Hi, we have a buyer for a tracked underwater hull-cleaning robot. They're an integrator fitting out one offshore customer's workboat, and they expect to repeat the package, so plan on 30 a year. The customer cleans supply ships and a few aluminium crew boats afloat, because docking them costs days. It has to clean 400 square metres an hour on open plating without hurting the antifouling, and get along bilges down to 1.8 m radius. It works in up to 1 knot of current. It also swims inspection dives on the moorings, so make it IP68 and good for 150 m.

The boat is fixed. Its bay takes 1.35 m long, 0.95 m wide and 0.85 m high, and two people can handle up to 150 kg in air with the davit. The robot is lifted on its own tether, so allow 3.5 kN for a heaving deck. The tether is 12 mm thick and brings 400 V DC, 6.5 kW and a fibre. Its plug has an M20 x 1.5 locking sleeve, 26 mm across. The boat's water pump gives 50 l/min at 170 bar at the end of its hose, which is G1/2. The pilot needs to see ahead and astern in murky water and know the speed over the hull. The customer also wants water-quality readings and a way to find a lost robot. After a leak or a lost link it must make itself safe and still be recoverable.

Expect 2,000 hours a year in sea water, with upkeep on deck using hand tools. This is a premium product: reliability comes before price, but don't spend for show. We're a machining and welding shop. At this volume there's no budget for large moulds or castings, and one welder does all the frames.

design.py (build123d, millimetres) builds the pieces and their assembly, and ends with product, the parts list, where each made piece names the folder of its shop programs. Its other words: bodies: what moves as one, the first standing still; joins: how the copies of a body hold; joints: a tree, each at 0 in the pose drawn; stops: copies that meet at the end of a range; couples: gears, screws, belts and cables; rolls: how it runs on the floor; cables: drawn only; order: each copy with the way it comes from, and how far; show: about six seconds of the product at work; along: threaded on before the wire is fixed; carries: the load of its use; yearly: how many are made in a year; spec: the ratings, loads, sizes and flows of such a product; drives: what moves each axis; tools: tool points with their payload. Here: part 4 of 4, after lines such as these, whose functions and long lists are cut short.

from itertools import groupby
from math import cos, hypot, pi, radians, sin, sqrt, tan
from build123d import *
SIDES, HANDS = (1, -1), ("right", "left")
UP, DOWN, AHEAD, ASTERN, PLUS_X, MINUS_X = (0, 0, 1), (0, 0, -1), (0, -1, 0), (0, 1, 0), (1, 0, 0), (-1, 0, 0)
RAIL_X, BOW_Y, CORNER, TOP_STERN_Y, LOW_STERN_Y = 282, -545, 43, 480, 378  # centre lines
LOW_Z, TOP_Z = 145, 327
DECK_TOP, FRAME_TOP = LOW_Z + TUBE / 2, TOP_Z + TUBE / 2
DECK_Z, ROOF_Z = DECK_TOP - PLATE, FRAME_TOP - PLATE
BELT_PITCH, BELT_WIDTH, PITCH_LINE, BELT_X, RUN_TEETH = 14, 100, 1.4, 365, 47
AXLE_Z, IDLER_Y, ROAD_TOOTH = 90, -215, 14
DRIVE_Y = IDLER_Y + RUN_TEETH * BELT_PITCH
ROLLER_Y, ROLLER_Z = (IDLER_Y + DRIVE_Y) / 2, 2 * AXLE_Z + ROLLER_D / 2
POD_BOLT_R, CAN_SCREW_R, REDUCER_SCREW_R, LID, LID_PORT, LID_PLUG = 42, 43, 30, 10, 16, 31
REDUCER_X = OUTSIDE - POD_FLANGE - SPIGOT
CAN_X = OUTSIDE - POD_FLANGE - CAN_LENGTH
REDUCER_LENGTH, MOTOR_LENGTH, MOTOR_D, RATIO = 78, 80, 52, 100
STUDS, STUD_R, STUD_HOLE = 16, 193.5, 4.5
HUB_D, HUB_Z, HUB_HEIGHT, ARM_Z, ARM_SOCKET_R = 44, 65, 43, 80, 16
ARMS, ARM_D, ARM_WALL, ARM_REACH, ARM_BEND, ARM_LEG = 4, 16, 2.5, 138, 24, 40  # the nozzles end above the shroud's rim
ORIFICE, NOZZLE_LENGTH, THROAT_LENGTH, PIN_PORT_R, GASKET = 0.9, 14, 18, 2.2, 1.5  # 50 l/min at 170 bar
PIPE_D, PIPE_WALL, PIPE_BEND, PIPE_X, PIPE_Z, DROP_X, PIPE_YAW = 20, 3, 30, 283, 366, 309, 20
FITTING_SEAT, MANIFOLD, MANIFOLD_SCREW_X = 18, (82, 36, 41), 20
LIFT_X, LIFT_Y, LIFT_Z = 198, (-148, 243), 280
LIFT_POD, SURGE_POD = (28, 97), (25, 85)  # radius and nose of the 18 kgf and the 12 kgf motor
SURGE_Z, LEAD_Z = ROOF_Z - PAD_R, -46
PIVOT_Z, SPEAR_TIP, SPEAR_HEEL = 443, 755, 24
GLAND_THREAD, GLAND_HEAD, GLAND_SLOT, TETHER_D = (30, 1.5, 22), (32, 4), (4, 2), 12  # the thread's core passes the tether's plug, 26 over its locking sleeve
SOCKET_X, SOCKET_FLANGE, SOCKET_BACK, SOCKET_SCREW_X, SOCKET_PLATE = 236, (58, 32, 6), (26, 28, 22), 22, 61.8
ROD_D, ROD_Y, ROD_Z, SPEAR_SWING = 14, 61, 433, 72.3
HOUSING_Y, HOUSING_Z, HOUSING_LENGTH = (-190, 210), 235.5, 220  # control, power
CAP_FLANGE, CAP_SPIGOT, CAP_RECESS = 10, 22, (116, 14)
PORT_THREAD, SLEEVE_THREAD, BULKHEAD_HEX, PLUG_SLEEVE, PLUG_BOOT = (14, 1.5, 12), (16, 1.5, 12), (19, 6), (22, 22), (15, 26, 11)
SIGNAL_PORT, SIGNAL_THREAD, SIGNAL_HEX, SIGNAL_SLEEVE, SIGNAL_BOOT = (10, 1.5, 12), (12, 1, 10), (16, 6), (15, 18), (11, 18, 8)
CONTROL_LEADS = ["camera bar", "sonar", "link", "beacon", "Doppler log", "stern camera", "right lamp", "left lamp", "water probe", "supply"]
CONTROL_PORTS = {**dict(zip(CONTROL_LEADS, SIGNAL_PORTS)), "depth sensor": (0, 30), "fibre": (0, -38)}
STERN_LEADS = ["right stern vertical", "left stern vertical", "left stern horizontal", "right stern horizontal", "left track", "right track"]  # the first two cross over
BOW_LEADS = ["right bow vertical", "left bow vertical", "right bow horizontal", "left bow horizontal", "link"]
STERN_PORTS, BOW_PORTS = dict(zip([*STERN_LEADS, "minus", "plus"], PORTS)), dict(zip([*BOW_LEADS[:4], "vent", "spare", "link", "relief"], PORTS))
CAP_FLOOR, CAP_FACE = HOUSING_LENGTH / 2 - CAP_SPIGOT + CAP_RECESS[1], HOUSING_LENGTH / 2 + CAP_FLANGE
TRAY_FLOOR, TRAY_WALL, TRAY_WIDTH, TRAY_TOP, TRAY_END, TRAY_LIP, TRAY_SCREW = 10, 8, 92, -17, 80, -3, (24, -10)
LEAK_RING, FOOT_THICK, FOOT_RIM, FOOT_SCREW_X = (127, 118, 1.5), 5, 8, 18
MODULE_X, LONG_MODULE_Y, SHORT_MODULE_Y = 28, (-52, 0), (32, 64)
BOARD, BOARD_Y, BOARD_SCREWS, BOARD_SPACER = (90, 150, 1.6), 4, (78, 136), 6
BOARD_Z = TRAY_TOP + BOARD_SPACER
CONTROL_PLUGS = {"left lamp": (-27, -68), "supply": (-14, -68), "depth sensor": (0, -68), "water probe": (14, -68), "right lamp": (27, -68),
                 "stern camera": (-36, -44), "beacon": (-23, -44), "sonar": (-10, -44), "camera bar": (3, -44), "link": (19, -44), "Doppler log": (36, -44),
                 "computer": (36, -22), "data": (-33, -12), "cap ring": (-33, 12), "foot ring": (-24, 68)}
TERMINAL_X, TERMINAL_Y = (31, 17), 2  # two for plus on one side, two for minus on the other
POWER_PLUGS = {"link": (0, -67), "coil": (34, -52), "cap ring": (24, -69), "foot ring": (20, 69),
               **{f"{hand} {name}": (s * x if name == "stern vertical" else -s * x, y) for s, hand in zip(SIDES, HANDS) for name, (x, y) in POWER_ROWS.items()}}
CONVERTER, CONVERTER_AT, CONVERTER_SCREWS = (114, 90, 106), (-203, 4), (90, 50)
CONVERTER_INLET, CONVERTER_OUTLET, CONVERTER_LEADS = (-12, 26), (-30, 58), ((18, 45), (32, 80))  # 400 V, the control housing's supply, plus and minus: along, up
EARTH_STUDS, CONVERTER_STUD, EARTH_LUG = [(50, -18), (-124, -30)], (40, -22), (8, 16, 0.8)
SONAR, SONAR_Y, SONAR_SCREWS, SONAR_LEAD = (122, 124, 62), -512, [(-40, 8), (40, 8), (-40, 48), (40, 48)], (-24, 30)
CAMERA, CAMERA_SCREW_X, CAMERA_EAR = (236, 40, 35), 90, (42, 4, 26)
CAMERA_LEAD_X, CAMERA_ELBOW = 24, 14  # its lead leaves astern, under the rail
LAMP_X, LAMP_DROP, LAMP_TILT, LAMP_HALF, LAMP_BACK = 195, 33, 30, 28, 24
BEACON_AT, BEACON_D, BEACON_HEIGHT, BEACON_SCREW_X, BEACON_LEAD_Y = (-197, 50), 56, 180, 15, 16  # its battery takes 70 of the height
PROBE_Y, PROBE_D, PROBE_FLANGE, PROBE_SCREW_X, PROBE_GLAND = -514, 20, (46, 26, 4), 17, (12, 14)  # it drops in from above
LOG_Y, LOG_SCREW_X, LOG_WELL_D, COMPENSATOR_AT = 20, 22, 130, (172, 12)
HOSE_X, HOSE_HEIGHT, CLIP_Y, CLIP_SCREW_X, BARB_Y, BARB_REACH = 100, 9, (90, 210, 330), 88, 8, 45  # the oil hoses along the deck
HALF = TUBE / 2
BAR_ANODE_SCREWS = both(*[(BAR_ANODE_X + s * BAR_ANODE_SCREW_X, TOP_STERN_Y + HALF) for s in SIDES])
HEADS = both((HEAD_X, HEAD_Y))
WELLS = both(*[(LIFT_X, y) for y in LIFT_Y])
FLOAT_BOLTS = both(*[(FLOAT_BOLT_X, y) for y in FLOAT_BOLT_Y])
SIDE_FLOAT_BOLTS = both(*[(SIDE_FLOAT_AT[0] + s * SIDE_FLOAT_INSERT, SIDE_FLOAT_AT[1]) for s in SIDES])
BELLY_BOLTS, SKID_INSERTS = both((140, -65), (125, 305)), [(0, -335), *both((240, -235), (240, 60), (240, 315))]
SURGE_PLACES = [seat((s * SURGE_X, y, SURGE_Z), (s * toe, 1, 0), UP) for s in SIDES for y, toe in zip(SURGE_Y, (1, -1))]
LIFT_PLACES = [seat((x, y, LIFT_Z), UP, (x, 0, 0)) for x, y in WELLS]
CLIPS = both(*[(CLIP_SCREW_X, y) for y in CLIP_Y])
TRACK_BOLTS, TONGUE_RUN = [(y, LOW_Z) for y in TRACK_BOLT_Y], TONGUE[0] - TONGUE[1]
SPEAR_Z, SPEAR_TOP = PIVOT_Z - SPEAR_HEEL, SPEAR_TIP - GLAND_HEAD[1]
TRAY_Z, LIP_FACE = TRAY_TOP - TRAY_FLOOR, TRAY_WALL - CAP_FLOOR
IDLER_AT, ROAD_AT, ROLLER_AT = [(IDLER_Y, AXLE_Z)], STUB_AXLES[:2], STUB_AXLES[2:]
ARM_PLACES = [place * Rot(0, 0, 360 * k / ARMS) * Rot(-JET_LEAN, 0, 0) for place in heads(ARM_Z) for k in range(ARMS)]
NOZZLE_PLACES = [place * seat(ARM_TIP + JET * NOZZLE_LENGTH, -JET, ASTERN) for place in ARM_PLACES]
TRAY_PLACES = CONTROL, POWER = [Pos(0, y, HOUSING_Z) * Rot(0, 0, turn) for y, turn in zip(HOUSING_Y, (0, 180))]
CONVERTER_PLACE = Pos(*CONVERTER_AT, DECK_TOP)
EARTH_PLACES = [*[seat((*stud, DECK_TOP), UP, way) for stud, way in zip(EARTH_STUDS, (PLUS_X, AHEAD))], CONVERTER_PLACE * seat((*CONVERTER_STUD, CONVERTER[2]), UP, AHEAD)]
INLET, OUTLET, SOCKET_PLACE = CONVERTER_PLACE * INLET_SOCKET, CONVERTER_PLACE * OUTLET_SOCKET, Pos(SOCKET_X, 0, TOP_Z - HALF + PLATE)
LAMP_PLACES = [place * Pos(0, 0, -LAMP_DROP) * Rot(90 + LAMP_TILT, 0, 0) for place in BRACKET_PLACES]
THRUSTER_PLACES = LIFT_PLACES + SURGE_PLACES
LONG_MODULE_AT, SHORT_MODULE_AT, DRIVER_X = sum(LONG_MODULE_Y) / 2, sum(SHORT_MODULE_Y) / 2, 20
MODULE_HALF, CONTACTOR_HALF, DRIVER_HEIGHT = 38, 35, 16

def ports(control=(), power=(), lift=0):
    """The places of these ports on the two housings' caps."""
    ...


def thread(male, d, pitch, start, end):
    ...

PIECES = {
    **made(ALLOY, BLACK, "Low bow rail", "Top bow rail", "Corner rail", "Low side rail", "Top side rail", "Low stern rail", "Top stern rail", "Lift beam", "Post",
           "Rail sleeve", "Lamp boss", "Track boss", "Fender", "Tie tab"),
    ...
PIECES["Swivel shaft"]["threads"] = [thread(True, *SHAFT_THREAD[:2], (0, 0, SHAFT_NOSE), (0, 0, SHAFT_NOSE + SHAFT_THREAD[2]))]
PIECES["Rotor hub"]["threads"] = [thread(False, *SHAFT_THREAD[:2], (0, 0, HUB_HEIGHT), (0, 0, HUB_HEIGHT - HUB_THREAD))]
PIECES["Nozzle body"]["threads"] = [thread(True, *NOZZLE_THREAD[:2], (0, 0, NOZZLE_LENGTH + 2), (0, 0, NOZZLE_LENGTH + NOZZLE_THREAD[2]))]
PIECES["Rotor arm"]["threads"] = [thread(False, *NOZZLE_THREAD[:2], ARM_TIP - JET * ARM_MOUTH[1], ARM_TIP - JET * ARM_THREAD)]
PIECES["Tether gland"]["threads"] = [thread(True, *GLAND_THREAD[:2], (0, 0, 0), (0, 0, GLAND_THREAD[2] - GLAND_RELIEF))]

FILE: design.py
PIECES["Spear"]["threads"] = [thread(False, *GLAND_THREAD[:2], (0, 0, SPEAR_TOP - SPEAR_Z), (0, 0, SPEAR_TOP - SPEAR_Z - GLAND_THREAD[2]))]


def named(piece, *numbers):
    return [f"{piece}-{k}" for k in numbers]


def share(piece, n, each=1, first=0):
    """The copies of a piece that belong to the n-th of several like units."""
    return named(piece, *range(first + (n - 1) * each + 1, first + n * each + 1))


def joined(how, pieces, others):
    """Joins each of the pieces to its own other, or all of them to a single one."""
    return [[a, b, how] for a, b in zip(pieces, others * len(pieces) if len(others) == 1 else others)]


def put(names, way=None, travel=60):
    return {"put": names, **({"from": list(way), "travel": travel} if way else {})}


def led(names, *moves):
    return {"put": names, "path": [list(move) for move in moves]}


def stretched(names):  # O-rings are stretched over their spigots
    return [{"put": [name], "in_place": "opened"} for name in names]


def group(name, *steps):
    return {"group": name, "steps": list(steps)}


def ring_welds(name, corners):
    return [weld for n in (1, 2) for weld in joined("weld", [f"{name} bow rail-1", f"{name} side rail-{n}"], share("Corner rail", n, first=corners))
            + joined("weld", [f"{name} side rail-{n}"], [f"{name} stern rail-1"])]


# The frame is TIG-welded in a jig, and so are the rotors. The floats' sleeves, posts and inserts are bonded with epoxy.
# Screws without a lock nut are set with a medium threadlocker, which also keeps the sea out of their threads.
# Bonding: a land is masked bare, and greased at assembly, on both faces under each earth lug and anode, and where the converter, spear base, tether socket,
# swivel housings, track plates, drive pods, saddles, tubes and caps seat. So all of them are earthed, and the anodes protect them from the 1.1 m2 of bare stainless:
# 0.6 kg of alloy give 1,270 Ah, or 5,000 hours at 230 mA/m2.
JOINS = ring_welds("Low", 0) + ring_welds("Top", 2)
JOINS += joined("weld", ["Low bow rail-1", "Low stern rail-1", *named("Low side rail", 1, 2)], ["Deck-1"])
JOINS += joined("weld", ["Top bow rail-1", *named("Top side rail", 1, 2)], ["Bow plate-1"]) + joined("weld", ["Top stern rail-1", *named("Top side rail", 1, 2)], ["Stern plate-1"])
JOINS += joined("weld", named("Rail sleeve", 7, 8), ["Top stern rail-1"]) + joined("weld", named("Rail sleeve", 11, 12), ["Low bow rail-1"])
JOINS += joined("weld", named("Rail sleeve", 9, 10) + share("Lamp boss", 1, 4), ["Top bow rail-1"]) + joined("weld", named("Lamp boss", 5, 6), ["Top stern rail-1"])
ANODE_BOSSES = share("Track boss", 1, len(BAR_ANODE_SCREWS), 2 * len(TRACK_BOLTS))
JOINS += joined("weld", ANODE_BOSSES, ["Top stern rail-1"]) + joined("weld", named("Lift beam", 1, 2), ["Socket plate-1"])
JOINS += joined("glue", share("Float sleeve", 1, 4) + named("Roof float", 1, 2), ["Top float-1"])
JOINS += joined("glue", named("Float sleeve", 5, 6) + named("Brow float", 1, 2), ["Bow float-1"]) + joined("glue", named("Float sleeve", 7, 8), named("Brow float", 1, 2))
BELLY_METAL = share("Belly post", 1, len(BELLY_BOLTS)) + share("Float insert", 1, len(SKID_INSERTS), len(SIDE_FLOAT_BOLTS))
JOINS += joined("glue", BELLY_METAL, ["Belly float-1"]) + joined("glue", share("Leak ring", 1, 4), ["Control cap-1", "Housing cap-1", *named("Tray foot", 1, 2)])
JOINS += joined("press", named("Spear bush", 1, 2), ["Spear-1"])
BODIES, JOINTS, COUPLES, DRIVES = {"frame": []}, [], [], []


def hinge(name, members, at, axis, **more):
    BODIES[name] = members
    JOINTS.append({"name": name, "type": "hinge", "on": "frame", "moves": name, "at": list(at), "axis": list(axis), **more})


for n, (s, hand) in enumerate(zip(SIDES, HANDS), 1):
    bow_post, *side_posts = share("Post", n, 3)
    JOINS += joined("weld", named("Corner rail", n, n + 2), [bow_post]) + joined("weld", side_posts, share("Low side rail", n))
    JOINS += joined("weld", side_posts + named("Lift beam", 1, 2) + share("Thruster tab", n, 2) + share("Rail sleeve", n, 3) + share("Fender", n) + share("Tie tab", n), share("Top side rail", n))
    JOINS += joined("weld", share("Track boss", n, len(TRACK_BOLTS)), share("Low side rail", n))
    JOINS += joined("glue", share("Float insert", n, 2), share("Side float", n)) + joined("press", share("Idler bush", n, 2), share("Idler", n))
    JOINS += joined("press", share("Drive bearing outer", n, 2) + share("Lip seal", n, 2), share("Bearing housing", n))
    JOINS += joined("press", share("Reducer dowel", n, 2), share("Reducer case", n))  # m6 in H7, flush with the flange's back, with retaining compound
    JOINS += joined("press", share("Drive bearing inner", n, 2), share("Output shaft", n))
    JOINS += joined("snap", share("Circlip", n), share("Output shaft", n))  # it is spread with pliers and let into its groove
    JOINS += joined("press", named("Swivel bearing outer", n) + share("Lower swivel seal", n), share("Swivel housing", n))  # the upper outer ring slides in its H7 seat
    JOINS += joined("press", share("Upper swivel seal", n), share("Seal retainer", n))
    JOINS += joined("press", named("Swivel bearing inner", n, n + 2) + share("Thrust bearing washer", n), share("Swivel shaft", n))
    JOINS += joined("weld", share("Rotor arm", n, ARMS), share("Rotor hub", n)) + joined("press", share("Nozzle pin", n, ARMS), share("Nozzle body", n, ARMS))
    JOINS += joined("snap", share("Rim stud", n, STUDS), share("Shroud", n))
    JOINS += joined("crimp", named("Tube fitting", n, n + 2), [f"{hand.title()} pipe-1"])  # a union nut drives a cutting ring into the pipe, and can be undone

    track, belt = f"{hand} track", f"Belt-{n}"
    hinge(track, [f"{piece}-{n}" for piece in ("Sprocket", "Output shaft", "Inner spacer", "Reducer output", "Wheel key", "Reducer key", "Circlip", "Hub cap", "Hub screw")]
          + share("Drive bearing inner", n, 2), (s * BELT_X, DRIVE_Y, AXLE_Z), PLUS_X)
    hinge(f"{hand} motor", share("Motor rotor", n), (s * (REDUCER_X - REDUCER_LENGTH), DRIVE_Y, AXLE_Z), PLUS_X)
    COUPLES.append({"follows": f"{hand} motor", "drive": track, "ratio": RATIO, "between": [f"Motor rotor-{n}", f"Reducer output-{n}"], "unit": True})
    DRIVES.append({"joint": track, "by": [f"Motor stator-{n}", f"Motor rotor-{n}"], "rated": 25, "peak": 50, "speed": 180, "brake": False})
    for name, members, (y, z) in ((f"{hand} idler", share("Idler", n) + share("Idler bush", n, 2), IDLER_AT[0]), (f"{hand} bow road wheel", named("Road wheel", 2 * n - 1), ROAD_AT[0]),
                                  (f"{hand} stern road wheel", named("Road wheel", 2 * n), ROAD_AT[1]), (f"{hand} roller", share("Top roller", n), ROLLER_AT[0])):
        hinge(name, members, (s * BELT_X, y, z), PLUS_X)
        COUPLES.append({"follows": name, "drive": track, "between": [members[0], f"Sprocket-{n}"], "belt": belt, **({"crossed": True} if z == ROLLER_Z else {})})
    hinge(f"{hand} jet rotor", [f"{piece}-{n}" for piece in ("Swivel shaft", "Rotor hub", "Hub gasket", "Thrust bearing washer")] + named("Swivel bearing inner", n, n + 2)
          + [copy for piece in ("Rotor arm", "Nozzle body", "Nozzle O-ring", "Nozzle throat", "Nozzle pin") for copy in share(piece, n, ARMS)], (*HEADS[n - 1], ARM_Z), UP, holds_by="load")


def thruster(n):
    return [f"Thruster body-{n}", f"Propeller-{n}"] if n <= len(WELLS) else [f"Surge thruster body-{n - len(WELLS)}", f"Surge propeller-{n - len(WELLS)}"]


THRUSTERS = [f"{hand} {end} {kind} thruster" for kind in ("vertical", "horizontal") for hand in HANDS for end in ("bow", "stern")]

for n, (name, place) in enumerate(zip(THRUSTERS, THRUSTER_PLACES), 1):
    rated, peak, speed = (1.95, 2.2, 22000) if "vertical" in name else (1.3, 1.5, 18000)
    hinge(name, thruster(n)[1:], place.position, place.z_axis.direction)
    DRIVES.append({"joint": name, "by": thruster(n), "rated": rated, "peak": peak, "speed": speed, "brake": False})
hinge("spear", ["Spear-1", "Spear sleeve-1", "Tether gland-1", *named("Spear bush", 1, 2)], (0, 0, PIVOT_Z), PLUS_X, range=[-SPEAR_SWING, SPEAR_SWING], holds_by=["Friction washer-1", "Spear-1"])


def frame_steps():
    low = [put(["Deck-1"]), put(["Low bow rail-1"], AHEAD), put(["Low stern rail-1"], ASTERN), put(named("Low side rail", 1, 2), UP), put(named("Corner rail", 1, 2), UP),
           put(named("Rail sleeve", 11, 12), UP), *[put(share("Track boss", n, len(TRACK_BOLTS)), (s, 0, 0)) for n, s in enumerate(SIDES, 1)], put(share("Post", 1, 6), UP)]
    top = group("top ring", put(["Bow plate-1"]), put(["Top bow rail-1"], AHEAD), put(named("Corner rail", 3, 4), UP), put(named("Top side rail", 1, 2), UP), put(["Top stern rail-1"], ASTERN),
                put(["Stern plate-1", *named("Lift beam", 1, 2)], UP), put(["Socket plate-1", *share("Thruster tab", 1, 4), *named("Tie tab", 1, 2)], DOWN), put(named("Fender", 1, 2), UP),
                put(share("Rail sleeve", 1, 8) + share("Lamp boss", 1, 6), UP), put(named("Rail sleeve", 9, 10), AHEAD), put(ANODE_BOSSES, ASTERN))
    return [*low, top, put(["@top ring"], UP, 120)]


def track_steps(n, s):
    out, inward = (s, 0, 0), (-s, 0, 0)
    bearing = [[f"Drive bearing outer-{k}", f"Drive bearing inner-{k}"] for k in (2 * n, 2 * n - 1)]
    return [
        group(f"lid {n}", put(share("Can lid", n)), *stretched(share("Can O-ring", n, first=2)), put(share("Lid penetrator", n) + share("Oil nipple", n) + share("Oil plug", n, 2), inward)),
        group(f"cartridge {n}", put(share("Output shaft", n)), put(bearing[0], inward, 100), put(share("Inner spacer", n), inward, 90), put(share("Bearing spacer", n), inward, 90),
              put(bearing[1], inward), put(share("Circlip", n), inward), put(share("Reducer key", n), ASTERN)),
        group(f"gearmotor {n}", put([f"{piece}-{n}" for piece in ("Reducer case", "Reducer output", "Motor stator", "Motor rotor")]), put(share("Reducer dowel", n, 2), out)),
        group(f"drive {n}", put(share("Bearing housing", n)), put([f"@cartridge {n}"], inward, 120),
              *[put([seal], out) for seal in share("Lip seal", n, 2)],  # the seals go on last, over the shaft's lead-in
              put([f"@gearmotor {n}"], inward), put(share("Reducer screw", n, 4), inward, 20),
              *stretched(share("Can O-ring", n)), put(share("Motor can", n), inward, 190), put(share("Can screw", n, 4), out), put([f"@lid {n}"], inward), put(share("Lid screw", n, 4), inward)),
        group(f"idler {n}", put(share("Idler", n)), put([f"Idler bush-{2 * n - 1}"], inward), put([f"Idler bush-{2 * n}"], out)),
        group(f"track {n}", put(share("Track plate", n)), put([f"@drive {n}"], inward, 100), put(share("Pod bolt", n, 4), out),
              put(share("Idler axle", n) + share("Road axle", n, 2) + share("Roller axle", n), out), put(share("Slider", n) + share("Axle washer", n, 3), inward),
              put(share("Axle nut", n, 3), inward), put(share("Jack block", n), inward), put(share("Jack block screw", n, 2), inward), put(share("Jack nut", n), ASTERN), put(share("Jack screw", n), ASTERN, 70),
              put(share("Wheel key", n), ASTERN), put(share("Sprocket", n), out, 90), put([f"@idler {n}"], out, 90), put(share("Road wheel", n, 2), out, 90),
              {"put": share("Belt", n), "in_place": "wound"},  # the endless belt is slid on from the side, with the idler slack
              put(share("Top roller", n), out, 110),
              put(named("Hub cap", n, n + 2) + share("Axle cap", n, 2) + share("Axle cap", n, first=4), out), put(share("Hub screw", n) + share("Axle screw", n, 2) + share("Axle screw", n, first=4), out),
              put(share("Idler screw", n), out, 110)),
        put([f"@track {n}"], out, 260), put(share("Track bolt", n, len(TRACK_BOLTS)), out, 140)]


def swivel_steps(n, s):
    return [
        group(f"spindle {n}", put(share("Swivel shaft", n)), put([f"Thrust bearing washer-{n}", f"Thrust bearing seat-{n}"], DOWN), put(share("Thrust ring", n), DOWN),
              put([f"Swivel bearing outer-{n}", f"Swivel bearing inner-{n}"], DOWN), put([f"Swivel bearing outer-{n + 2}", f"Swivel bearing inner-{n + 2}"], UP)),
        group(f"retainer {n}", put(share("Seal retainer", n)), put(share("Upper swivel seal", n), DOWN), *stretched(share("Retainer O-ring", n))),
        group(f"swivel {n}", put(share("Swivel housing", n)), put([f"@spindle {n}"], UP, 100), put(share("Lower swivel seal", n), DOWN), put([f"@retainer {n}"], UP),
              put(share("Slipper O-ring", n), UP), put(share("Slipper ring", n), UP), put(share("Face O-ring", n), UP)),
        put([f"@swivel {n}"], DOWN), put(share("Swivel bolt", n, 4), UP, 100), put(share("Block screw", n, 4), UP)]  # it rises square into the inlet block, which stays on its pipe


def pipe_steps(n, s):
    return [
        put([f"{('Right', 'Left')[n - 1]} pipe-1"], (s, 0, 0), 300), put(share("Pipe clamp", n, 3), (s, 0, 0)), put(share("Clamp screw", n, 3), DOWN),
        group(f"inlet {n}", put(share("Inlet block", n)), put([f"Tube fitting-{n + 2}"], (s / sqrt(2), 1 / sqrt(2), 0))),
        led([f"@inlet {n}"], (-s * 30, -30, 0), (0, -160, 0))]


def head_steps(n, s):
    arms = range((n - 1) * ARMS + 1, n * ARMS + 1)
    rotor, nozzles = [put(share("Rotor hub", n)), *[put([f"Rotor arm-{k}"], ARM_PLACES[k - 1].x_axis.direction) for k in arms]], []
    for k in arms:
        way = NOZZLE_PLACES[k - 1].z_axis.direction
        nozzles.append(group(f"nozzle {k}", put([f"Nozzle body-{k}"]), put([f"Nozzle throat-{k}"], way), put([f"Nozzle pin-{k}"], way), *stretched([f"Nozzle O-ring-{k}"])))
        rotor.append(put([f"@nozzle {k}"], -way, 20))
    return [*nozzles, group(f"rotor {n}", *rotor, put(share("Hub gasket", n), UP)), group(f"shroud {n}", put(share("Shroud", n)), put(share("Rim stud", n, STUDS), DOWN)),
            put([f"@shroud {n}"], DOWN), put(share("Shroud screw", n, 4), DOWN, 100), put([f"@rotor {n}"], DOWN, 100)]


def tray_steps(n, caps, fittings, end_fittings, modules, screws, board):
    out, inward = ((AHEAD, ASTERN), (ASTERN, AHEAD))[n - 1]
    return [
        group(f"tray {n}", put(caps[:1]), *stretched(share("Cap O-ring", n, 2)), put(fittings, out), put(share("Leak ring", n), inward),
              put(share("Tray", n), inward), put(share("Tray screw", n, 2), inward), put(modules, DOWN), put(screws, UP),
              put(share("Board spacer", n, 4), UP), put([board], UP), put(share("Board screw", n, 4), UP),
              put(share("Tray foot", n), inward), put(share("Tray foot screw", n, 2) + share("Leak ring", n, first=2), inward)),
        group(f"end cap {n}", put(caps[1:]), *stretched(share("Cap O-ring", n, 2, 4)), put(end_fittings + share("Relief valve", n), inward)),
        group(f"housing {n}", put(share("Housing tube", n)), put([f"@end cap {n}"], inward), put(share("Cap screw", n, 4, 8), inward),
              *[put(["@tray 1"], out, HOUSING_LENGTH), put(share("Cap screw", 1, 4), out)] * (n == 1))]


def housing_steps():
    control, stern, bow = len(CONTROL_LEADS), len(STERN_LEADS), len(BOW_LEADS)
    return [
        *tray_steps(1, ["Control cap-1", "End cap-1"], [*share("Signal bulkhead", 1, control), "Fibre bulkhead-1", "Depth sensor-1"], ["Vent plug-1"],
                    ["Computer-1"], share("Module screw", 1, 4), "Control board-1"),
        *tray_steps(2, named("Housing cap", 1, 2), share("Bulkhead", 1, stern) + named("Bus bulkhead", 1, 2), share("Bulkhead", 1, bow, stern) + named("Vent plug", 2, 3),
                    ["Contactor-1", *named("Track driver", 1, 2)], share("Module screw", 1, 8, 4), "Power board-1"),
        led(["@housing 1"], (0, -6, 0), (0, 0, 220)), put(["@housing 2"], UP, 220), put(share("Saddle cap", 1, 4), UP, 120), put(share("Saddle screw", 1, 8), UP),
        put(["@tray 2"], ASTERN, 440), put(share("Cap screw", 2, 4), ASTERN),
        put([*share("Signal plug", 1, control), "Fibre plug-1", *share("Cable plug", 1, bow, stern)], AHEAD, 20), put(share("Cable plug", 1, stern) + named("Bus plug", 1, 2), ASTERN, 20),
        put(["Supply plug-1", f"Signal plug-{control + 1}"], PLUS_X, 20)]


def lamp_steps(n, lamp, end):
    out = (0, 150 * end, 0)
    return [led(share("Lamp bracket", n), (0, 0, -32), out), led(share("Bracket screw", n, 2), (0, 0, -45), out), led([lamp], (0, 0, -25), out),
            *[led([screw], (-12 * s * end, 0, 0), out) for s, screw in zip(SIDES, share("Lamp screw", n, 2))]]


def each_side(steps):
    return [step for n, s in enumerate(SIDES, 1) for step in steps(n, s)]


ORDER = [
    *frame_steps(),
    group("bow float", put(["Bow float-1"]), *[put([brow], AHEAD) for brow in named("Brow float", 1, 2)], put(share("Float sleeve", 2, 4), UP)), put(["@bow float"], PLUS_X, 620), put(share("Float bolt", 2, 4), UP), put(share("Float nut", 2, 4), DOWN),
    *each_side(track_steps), put(share("Saddle", 1, 4), UP, 200), put(share("Foot screw", 1, 8), DOWN),
    put(share("Cable clip", 1, len(CLIPS)), UP, 200), put(share("Clip screw", 1, len(CLIPS)), UP, 200),
    *[led([copy], (0, 0, 20), (0, -40, 0), (0, 0, 200)) for copy in ("Tether clip-1", f"Clip screw-{len(CLIPS) + 1}")],
    group("manifold", put(["Manifold-1"]), put(["Tube fitting-1"], PLUS_X), put(["Tube fitting-2"], MINUS_X), put(["Hose nipple-1"], ASTERN)), put(["@manifold"], UP), put(named("Manifold screw", 1, 2), DOWN),
    *each_side(pipe_steps), *each_side(swivel_steps),
    put(["Camera bar-1"], AHEAD), put(named("Camera screw", 1, 2), ASTERN), put(["Sonar-1"], UP), put(share("Sonar screw", 1, 4), DOWN),
    led(["Water probe-1"], (0, 0, 110), (0, -160, 0)), put(named("Probe screw", 1, 2), UP), put(["Probe guard-1"], DOWN), put(named("Guard screw", 1, 2), UP),
    put(named("Anode", 1, 2), AHEAD, 100), put(named("Anode bolt", 1, 2), UP), put(named("Bar anode", 1, 2), ASTERN), put(share("Anode bolt", 1, 4, 2), ASTERN),
    put(["Beacon-1"], UP), put(named("Beacon screw", 1, 2), DOWN),
    led(["Converter-1"], (0, 0, 25), (-300, 0, 0)), put(share("Converter screw", 1, 4), DOWN), *[led(share(piece, 1, 3), (0, 0, 10), (0, 30, 0), (0, 0, 200)) for piece in ("Earth lug", "Earth screw")],
    *[step for n in range(5, 9) for step in (led(thruster(n), (0, 135 if n % 2 else -135, 0), (0, 0, 220)), put(share("Pad screw", n - 4, 4), UP))],
    put(["Doppler log-1"], DOWN), put(named("Log screw", 1, 2), UP),
    put(["Spear base-1"], UP), put(share("Base bolt", 1, 4), UP, 80),
    put(["Compensator-1"], PLUS_X, 300), put(named("Compensator screw", 1, 2), DOWN), put(["Tether socket-1"], UP), put(named("Socket screw", 1, 2), UP),
    led(["Blanking plug-1"], (0, 0, -20), (100, 0, 0)),
    *each_side(lambda n, s: [group(f"side float {n}", put(share("Side float", n)), put(share("Float insert", n, 2), DOWN)), led([f"@side float {n}"], (0, 30, 0), (0, 0, 240)), put(share("Float screw", n, 2), DOWN)]),
    group("belly", put(["Belly float-1"]), put(BELLY_METAL, DOWN, 120), put(["Skid plate-1"], DOWN), put(share("Skid screw", 1, len(BELLY_METAL)), DOWN)),
    put(["@belly"], DOWN, 170), put(share("Float screw", 2, 4), UP),
    *[step for n, (x, _) in enumerate(WELLS, 1) for step in (led(thruster(n), (-8 * x / LIFT_X, 0, 0), (0, 0, 220)), put(share("Tab screw", n, 4), (x / LIFT_X, 0, 0)))],
    *lamp_steps(1, "Lamp-1", -1), *lamp_steps(2, "Lamp-2", -1), *lamp_steps(3, "Stern camera-1", 1),
    *each_side(head_steps), *housing_steps(),
    put(["Cheek-1"], PLUS_X), put(named("Cheek screw", 1, 2), PLUS_X), put(["Spear pin-1"], PLUS_X, 140), put(["Spear spacer-1"], MINUS_X, 130), put(["Friction washer-1"], MINUS_X, 110),
    group("spear", put(["Spear-1"]), put(["Spear bush-1"], PLUS_X), put(["Spear bush-2"], MINUS_X), put(["Spear sleeve-1"], DOWN), put(["Tether gland-1"], UP)),
    put(["@spear"], MINUS_X, 105), put(["Friction washer-2"], MINUS_X), put(["Spear spacer-2"], MINUS_X),
    put(named("Tie rod", 1, 2), UP), put(named("Rod screw", 1, 2), PLUS_X), put(["Cheek-2"], MINUS_X), put(named("Cheek screw", 3, 4) + named("Rod screw", 3, 4), MINUS_X),
    put(["Axle cap-7"], MINUS_X), put(["Axle screw-7"], MINUS_X),
    group("top float", put(["Top float-1"]), put(share("Float sleeve", 1, 4) + named("Roof float", 1, 2), DOWN)), put(["@top float"], UP, 460), put(share("Float bolt", 1, 4), UP, 100),
    *[led(share("Float nut", n), (0, 0, -25), (x / 2, 0, 0)) for n, (x, _) in enumerate(FLOAT_BOLTS, 1)],
]


def cable(d, *corners, finish="black rubber"):
    """A cable along straight runs, with bends of 3.5 diameters' radius."""
    points = [Vector(corner) for corner in corners]
    ways = [(b - a).normalized() for a, b in zip(points, points[1:])]
    through = [(points[0], ways[0])]
    for corner, before, after in zip(points[1:], ways, ways[1:]):
        back = 3.5 * d * tan(radians(before.get_angle(after)) / 2)
        through += [(corner - before * back, before), (corner + after * back, after)]
    through.append((points[-1], ways[-1]))
    return {"d": d, "finish": finish, "through": [["frame", list(point), list(way)] for point, way in through]}


def within(place, d, *corners, finish):
    """A cable in a housing's own coordinates."""
    return cable(d, *[(place * Pos(corner)).position for corner in corners], finish=finish)


def on_board(plug, shift=0):
    return plug[0], BOARD_Y + plug[1] + shift


def port_to_board(housing, d, port, plug, finish="black plastic"):
    """A bulkhead's tail: over the tray's lip and down into its plug."""
    x, y = on_board(plug)
    return within(housing, d, (port[0], STEM_END, port[1]), (port[0], CAP_END, port[1]), (x, y, max(port[1] - 14, 16) + 6), (x, y, BOARD_TOP), finish=finish)


def round_tray(housing, d, plug, module_half, finish, shift=0):
    """From a plug on the board round the tray's edge to the side of a module."""
    (x, y), top = on_board(plug, shift), BOARD_TOP + 4 * d + 14
    s = x / abs(x)
    return within(housing, d, (x, y, BOARD_TOP), (x, y, top), (s * TRAY_LANE, y, top), (s * TRAY_LANE, y, MODULE_Z), (s * module_half, y, MODULE_Z), finish=finish)


def leak_lead(housing, ring_y, plug):
    (x, y), rim = on_board(plug), LEAK_RING[1] / 2 / sqrt(2)
    s = x / abs(x)
    return within(housing, 1.5, (s * rim, ring_y, rim), (s * (rim - 12), ring_y, rim - 4), (x, y, 16), (x, y, BOARD_TOP), finish=DATA_WIRE)


def lead_out(place, local, way=None, length=0):
    """Where a unit's cable leaves it, or a point that far along its way."""
    return tuple((place * Pos(Vector(local) + Vector(way or UP) * length)).position)


def from_plug(place, reach, run, *turn):
    """Straight out of a plug that reaches so far; with a turn (x, z), across to that lane, in which the cable runs along the housings."""
    start, corner = (lead_out(place, (0, 0, reach), UP, length) for length in (0, run))
    return [start, corner] + [(turn[0], corner[1], turn[1])] if turn else [start, corner]


def control_lead(name, *way):
    return from_plug(*ports([name]), PLUG_REACH if name == "fibre" else SIGNAL_REACH, *way)


def power_lead(name, *way):
    return from_plug(*ports(power=[name]), PLUG_REACH, *way)


def socket_tail(y, drop_x):
    """Out of the tether socket's back and inboard between the lift beams."""
    return [(x, y, SOCKET_PLACE.position.Z + SOCKET_BACK[2] - 6) for x in (SOCKET_X - SOCKET_BACK[0] / 2, drop_x)]


def bow_tail(name, d, *loop):
    """From the power housing's bow cap to its plug, by a loop that pays out as the tray is drawn; the loop is given for the side x > 0."""
    (u, z), (x, y) = BOW_PORTS[name], on_board(POWER_PLUGS[name])
    return within(POWER, d, (-u, -STEM_END, z), *[(-across if x < 0 else across, along, up) for across, along, up in loop], (x, y, loop[-1][2]), (x, y, BOARD_TOP), finish=BLACK_WIRE)


# Supply rails and what hangs on them:
#   400 V DC, 17 A: surface unit, tether, tether socket, the converter's fuse; no housing holds it. The tether's earth core ends on the socket's shell, on the converter's
#     case and on studs of their own in the deck. The tether and the water hose belong to the surface unit.
#   48 V main, 135 A, of which the controller lets all drives together take 124 A: the converter's 150 A fuse and output switch, plus and minus leads, contactor, power board. It is dead at its source unless the controller drives
#     the enable loop. The contactor closes first, on no voltage; the converter's soft start then charges the bus.
#     Vertical thrusters: 18 A, 21 A peak, each on a 25 A fuse and doubled 20 A contacts. Horizontal thrusters (10 A, 11.5 A peak) and track drivers: each on a 15 A fuse
#     and 20 A contacts. The track drivers limit their motors to 2.6 A, and to 5.2 A for two seconds: at 9.55 N m an ampere, 25 and 50 N m at the sprocket.
#     Each track cable has three phases and the Hall and encoder lines. There are no brakes.
#   48 V auxiliary, 5 A: the converter's own isolated output and 5 A fuse, supply lead, control board. Computer, sonar, cameras, Doppler log, water probe, beacon and each
#     lamp (through a MOSFET) have a fast fuse of their own. The link between the housings carries no 48 V.
#   12 V, 0.5 A: control board: the contactor's coil and the converter's enable loop.
#   3.3 V, 0.5 A: control board: controller, CAN transceivers, inertial sensor, depth sensor, and the leak rings of both housings, whose inputs bear 48 V.
#   Data: fibre from the tether socket to the computer; single-pair Ethernet from sonar and cameras; a serial line to the controller. This has three CAN buses, with
#     transceivers proof to 60 V: one for Doppler log and water probe, and two for the drives, each with a diagonal pair of vertical thrusters and one side's horizontal
#     thrusters and track. So a cut sensor lead stops no drive, and a cut thruster lead leaves half of them, which keep the robot level.
#     Each bus line has a TVS that stands off 48 V at its plug on the control board.
# Stop: the surface pump's dump valve is held shut only by the stop button's circuit, the insulation monitor and a permit that the controller sends up the fibre while
#   all vertical thrusters run. The stop button and the monitor dump the water and open the 400 V supply. On a leak or a lost link the permit ends first; one second
#   later the converter's main output and the contactor go off, and the surface unit opens the 400 V supply. So the jets never run without hold-down, and a flooded
#   housing is dead. Its relief valve lets off what gas has formed.
BOARD_TOP, MODULE_Z, TRAY_LANE, STEM_END, CAP_END = BOARD_Z + BOARD[2], TRAY_Z - 9, 53, PORT_THREAD[2] - CAP_FACE, CAP_RECESS[1] - CAP_FLOOR  # in the housings
DECK_LANE, UNDER_DUCT, OVER_FLOAT, HIGH_LANE = DECK_TOP + HOSE_HEIGHT, DECK_TOP + 20, DECK_TOP + 42, HOUSING_Z + 62  # the leads are tied to the saddles
SADDLE_LANE, BUS_LANE, OUTER_LANE, TAIL_DROP = 100, 104, 114, 126
PLUG_REACH, SIGNAL_REACH = BULKHEAD_HEX[1] + PLUG_SLEEVE[1] + PLUG_BOOT[1], SIGNAL_HEX[1] + SIGNAL_SLEEVE[1] + SIGNAL_BOOT[1]
RED_WIRE, BLACK_WIRE, DATA_WIRE, FIBRE, EARTH_WIRE = "red plastic", "black plastic", "blue plastic", "yellow plastic", "green plastic"
LUG_ENDS = [[lead_out(place, (EARTH_LUG[1] - 5, 0, 2), PLUS_X, length) for length in (0, 26)] for place in EARTH_PLACES]
PLUS_LEAD, MINUS_LEAD = [lead_out(CONVERTER_PLACE, (CONVERTER[0] / 2, *lead)) for lead in CONVERTER_LEADS]
BEACON_LEAD, SONAR_LEAD_AT = (BEACON_AT[0], BEACON_AT[1] + BEACON_LEAD_Y), (SONAR_LEAD[0], SONAR_Y + SONAR_LEAD[1])
CAMERA_LEAD_Z = TOP_Z - (CAMERA[2] + CAMERA_ELBOW) / 2
LAMP_LEADS = [[lead_out(place, (0, 0, -LAMP_BACK), DOWN, length) for length in (20, 0)] for place in LAMP_PLACES]
CABLES = [
    cable(8, *socket_tail(0, TAIL_DROP), (TAIL_DROP, 0, INLET.position.Z), *from_plug(INLET, PLUG_REACH, 40)[::-1]),  # 400 V
    cable(3, *socket_tail(-9, TAIL_DROP), (TAIL_DROP, -9, OVER_FLOAT), *LUG_ENDS[0][::-1], finish=EARTH_WIRE),
    cable(3, *LUG_ENDS[1], *LUG_ENDS[2][::-1], finish=EARTH_WIRE),
    cable(4, *socket_tail(9, 93), (93, 9, HIGH_LANE), (93, -62, HIGH_LANE), (93, -62, 172), (82, -110, 172), (82, -320, 172), *control_lead("fibre", 16, 56, 198)[::-1]),
    cable(10, *power_lead("plus", 66, -74, 196), (-74, 350, 196), (-BUS_LANE, 300, PLUS_LEAD[2]), (-BUS_LANE, *PLUS_LEAD[1:]), PLUS_LEAD),
    cable(10, *power_lead("minus", 60, -78, MINUS_LEAD[2]), (-78, 360, MINUS_LEAD[2]), (-BUS_LANE, 310, MINUS_LEAD[2]), (-BUS_LANE, *MINUS_LEAD[1:]), MINUS_LEAD),
    cable(6, *from_plug(OUTLET, SIGNAL_REACH, 22), (-82, -70, 266), *control_lead("supply", 48, -82, 266)[::-1]),
    cable(6, *power_lead("link", 40, 82, 282), *control_lead("link", 34, 82, 282)[::-1]),
    cable(6, *control_lead("camera bar", 70), (CAMERA_LEAD_X, -490, CAMERA_LEAD_Z), (CAMERA_LEAD_X, BOW_Y - HALF, CAMERA_LEAD_Z)),
    cable(6, *control_lead("sonar", 70), (*SONAR_LEAD_AT, HIGH_LANE), (*SONAR_LEAD_AT, FRAME_TOP)),
    cable(5, *control_lead("water probe", 110), (0, PROBE_Y, 220), (0, PROBE_Y, DECK_TOP + PROBE_FLANGE[2] + PROBE_GLAND[1])),
    cable(5, *control_lead("Doppler log", 20, 86, 266), (86, -45, 266), (0, LOG_Y, 210), (0, LOG_Y, DECK_Z)),
    cable(5, *control_lead("beacon", 20, -90, 290), (-90, 0, 290), (-120, BEACON_LEAD[1], 290), (*BEACON_LEAD, 290), (*BEACON_LEAD, FRAME_TOP)),
    cable(5, *control_lead("stern camera", 34, -86, 304), (-86, 328, 304), (-252, 328, 304), (-252, 415, 304), *LAMP_LEADS[2]),
    *[port_to_board(CONTROL, 4 if name in ("link", "supply") else 3, port, CONTROL_PLUGS[name]) for name, port in CONTROL_PORTS.items() if port[1] > TRAY_LIP],
    *[port_to_board(POWER, 5 if "vertical" in name else 4, STERN_PORTS[name], POWER_PLUGS[name]) for name in STERN_LEADS if "track" not in name],
    bow_tail("link", 5, (0, 74, BOW_PORTS["link"][1]), (0, 74, 58)),
    *[leak_lead(housing, y, plugs[name]) for housing, plugs in zip(TRAY_PLACES, (CONTROL_PLUGS, POWER_PLUGS))
      for name, y in (("cap ring", CAP_END + LEAK_RING[2]), ("foot ring", TRAY_END + FOOT_THICK + LEAK_RING[2]))],
    within(CONTROL, 2, *[(0, y, CONTROL_PORTS["fibre"][1]) for y in (STEM_END, LONG_MODULE_Y[0] - 10)], finish=FIBRE),  # straight into the computer
    within(POWER, 8, *[(0, y, STERN_PORTS["plus"][1]) for y in (STEM_END, -96)], *[(0, y, MODULE_Z - 6) for y in (-70, LONG_MODULE_Y[0] - 10)], finish=RED_WIRE),  # to the contactor
    round_tray(CONTROL, 2.5, CONTROL_PLUGS["data"], MODULE_HALF, DATA_WIRE),
]
for shift, colour in ((-2, RED_WIRE), (2, BLACK_WIRE)):
    CABLES += [round_tray(POWER, 1.5, POWER_PLUGS["coil"], CONTACTOR_HALF, colour, shift), round_tray(CONTROL, 1.5, CONTROL_PLUGS["computer"], MODULE_HALF, colour, shift),
               *[round_tray(POWER, 2, POWER_PLUGS[f"{hand} track"], MODULE_HALF, colour, 1.5 * shift) for hand in HANDS]]
for x, shift in zip(TERMINAL_X, (-2.6, 2.6)):  # two wires of 10 mm2 share the bus on each way
    loop = ((CONTACTOR_HALF, MODULE_Z - 1), (TRAY_LANE + 1, MODULE_Z - 1), (TRAY_LANE + 1, BOARD_TOP + 8), (x, BOARD_TOP + 8))
    CABLES += [within(POWER, 5, *[(u, BOARD_Y + TERMINAL_Y + shift, z) for u, z in loop], finish=RED_WIRE), port_to_board(POWER, 5, STERN_PORTS["minus"], (-x, TERMINAL_Y))]
for n, (s, hand) in enumerate(zip(SIDES, HANDS)):
    bow_lift, stern_lift = [lead_out(place, (-LIFT_POD[0], 0, LEAD_Z)) for place in LIFT_PLACES[2 * n:2 * n + 2]]
    bow_surge, stern_surge = [lead_out(place, (-SURGE_POD[0], 0, LEAD_Z)) for place in SURGE_PLACES[2 * n:2 * n + 2]]
    motor_y, oil_y, hose_y = DRIVE_Y - LID_PORT, DRIVE_Y + LID_PORT, COMPENSATOR_AT[1] + BARB_Y * s
    (port_x, port_z), (lamp_x, lamp_z), lamp_plug = STERN_PORTS[f"{hand} track"], CONTROL_PORTS[f"{hand} lamp"], on_board(CONTROL_PLUGS[f"{hand} lamp"])
    track_lead, stern_lead = power_lead(f"{hand} track", 30), power_lead(f"{hand} stern horizontal", 22)
    CABLES += [
        cable(7, *power_lead(f"{hand} bow vertical", 26, OUTER_LANE * s, 272), (OUTER_LANE * s, -50, 272), (OUTER_LANE * s, -110, bow_lift[2]), (OUTER_LANE * s, *bow_lift[1:]), bow_lift),
        cable(7, *power_lead(f"{hand} stern vertical", 26 + 14 * n, 86 * s, 256), (86 * s, 355, 256), (118 * s, 318, 256), (118 * s, 280, stern_lift[2]), (118 * s, *stern_lift[1:]), stern_lift),
        cable(6, *power_lead(f"{hand} bow horizontal", 22, SADDLE_LANE * s, 242), (SADDLE_LANE * s, -50, 242), (SADDLE_LANE * s, -110, OVER_FLOAT), (SADDLE_LANE * s, -300, OVER_FLOAT),
              (68 * s, -345, OVER_FLOAT), (*bow_surge[:2], OVER_FLOAT), bow_surge),
        cable(6, *stern_lead, (*stern_lead[1][:2], UNDER_DUCT), (110 * s, stern_lead[1][1], UNDER_DUCT), (*stern_surge[:2], UNDER_DUCT), stern_surge),
        cable(6, track_lead[0], (track_lead[0][0], motor_y, track_lead[0][2]), (track_lead[0][0], motor_y, AXLE_Z), (s * (REDUCER_X - REDUCER_LENGTH - MOTOR_LENGTH), motor_y, AXLE_Z)),
        cable(5, *control_lead(f"{hand} lamp", 20), (60 * s, -490, HIGH_LANE), *LAMP_LEADS[n]),
        cable(6, (COMPENSATOR_AT[0] - BARB_REACH, hose_y, DECK_LANE), (HOSE_X * s, hose_y, DECK_LANE), (HOSE_X * s, oil_y, DECK_LANE), (30 * s, oil_y, DECK_LANE), (30 * s, oil_y, AXLE_Z),
              (s * (CAN_X - LID - 20), oil_y, AXLE_Z), finish="grey plastic"),  # oil hose
        within(CONTROL, 3, (lamp_x, STEM_END, lamp_z), (lamp_x, -92, lamp_z), (TRAY_LANE * s, -76, -29), (TRAY_LANE * s, lamp_plug[1], 18), (*lamp_plug, 18), (*lamp_plug, BOARD_TOP), finish=BLACK_WIRE),
        bow_tail(f"{hand} bow vertical", 5, (22, 96, 44), (11, 70, 54), (11, 8, 54), (11, 8, 18), (20, 64, 18), (22, 64, 53)),
        bow_tail(f"{hand} bow horizontal", 4, (49, 96, 6), (49, 72, 18), (52, -26, 16), (41, -26, 44)),
        round_tray(POWER, 1.5, POWER_PLUGS[f"{hand} track"], MODULE_HALF, DATA_WIRE),
        *[within(POWER, 1.8, (port_x + dx, STEM_END, port_z), (port_x + dx, CAP_END + 4, port_z), (dx - s * DRIVER_X, -70, MODULE_Z - 19), (dx - s * DRIVER_X, SHORT_MODULE_AT, MODULE_Z - 19),
                 (dx - s * DRIVER_X, SHORT_MODULE_AT, TRAY_Z - DRIVER_HEIGHT), finish=colour)
          for dx, colour in zip((-3, -1, 1, 3), (RED_WIRE, BLACK_WIRE, "yellow plastic", DATA_WIRE))],  # the track motor's phases and sensor lines, under the contactor to its driver
    ]

product = {
    "name": "Tracked underwater hull-cleaning robot",
    "yearly": 30,
    "pieces": PIECES,
    "bodies": BODIES,
    "joins": JOINS,
    "joints": JOINTS,
    "stops": [{"joint": "spear", "at": -s * SPEAR_SWING, "between": ["Spear-1", f"Tie rod-{n}"]} for n, s in enumerate(SIDES, 1)],
    "couples": COUPLES,
    "drives": DRIVES,
    "tools": [{"on": f"Rotor hub-{n}", "at": [x, y, 0], "payload_kg": 0} for n, (x, y) in enumerate(HEADS, 1)],
    "rolls": {"along": list(AHEAD), "wheels": [["right track", "Sprocket-1"], ["left track", "Sprocket-2"]]},  # it runs on the belts that these wheels drive
    "cables": CABLES,
    "order": ORDER,
    "show": [
        {"move": {"spear": 40, **{name: 720 for name in THRUSTERS}}, "seconds": 1.5},
        {"move": {"roll": 500, "right jet rotor": 1440, "left jet rotor": 1440, **{name: 2160 for name in THRUSTERS}}, "seconds": 3, "steady": True},
        {"move": {"roll": 0, "spear": -40, "right jet rotor": 2520, "left jet rotor": 2520, **{name: 3240 for name in THRUSTERS}}, "seconds": 2, "steady": True}],
    "carries": [{"on": ["Spear-1"], "newtons": 3500, "way": list(UP)}],
    "spec": {
        "grams": 120000, "volts": 400, "watts": 6500, "ip": 68,
        "mates": [["Manifold-1", "G1/2"], ["Tether socket-1", "M20x1.5"]],
        "loads": [{"in": "Manifold-1", "bar": 170}, {"in": "Right pipe-1", "bar": 170}, {"joint": "right track", "newton_metres": 25}, {"joint": "left track", "newton_metres": 25}],
        "flows": [{"of": "water", "bar": 170, "in": [0, TOP_STERN_Y + MANIFOLD[1] / 2 + 20, PIPE_Z], "out": list(lead_out(NOZZLE_PLACES[k], (0, 0, 1))), "bore": ORIFICE} for k in (0, ARMS)],
    },
}
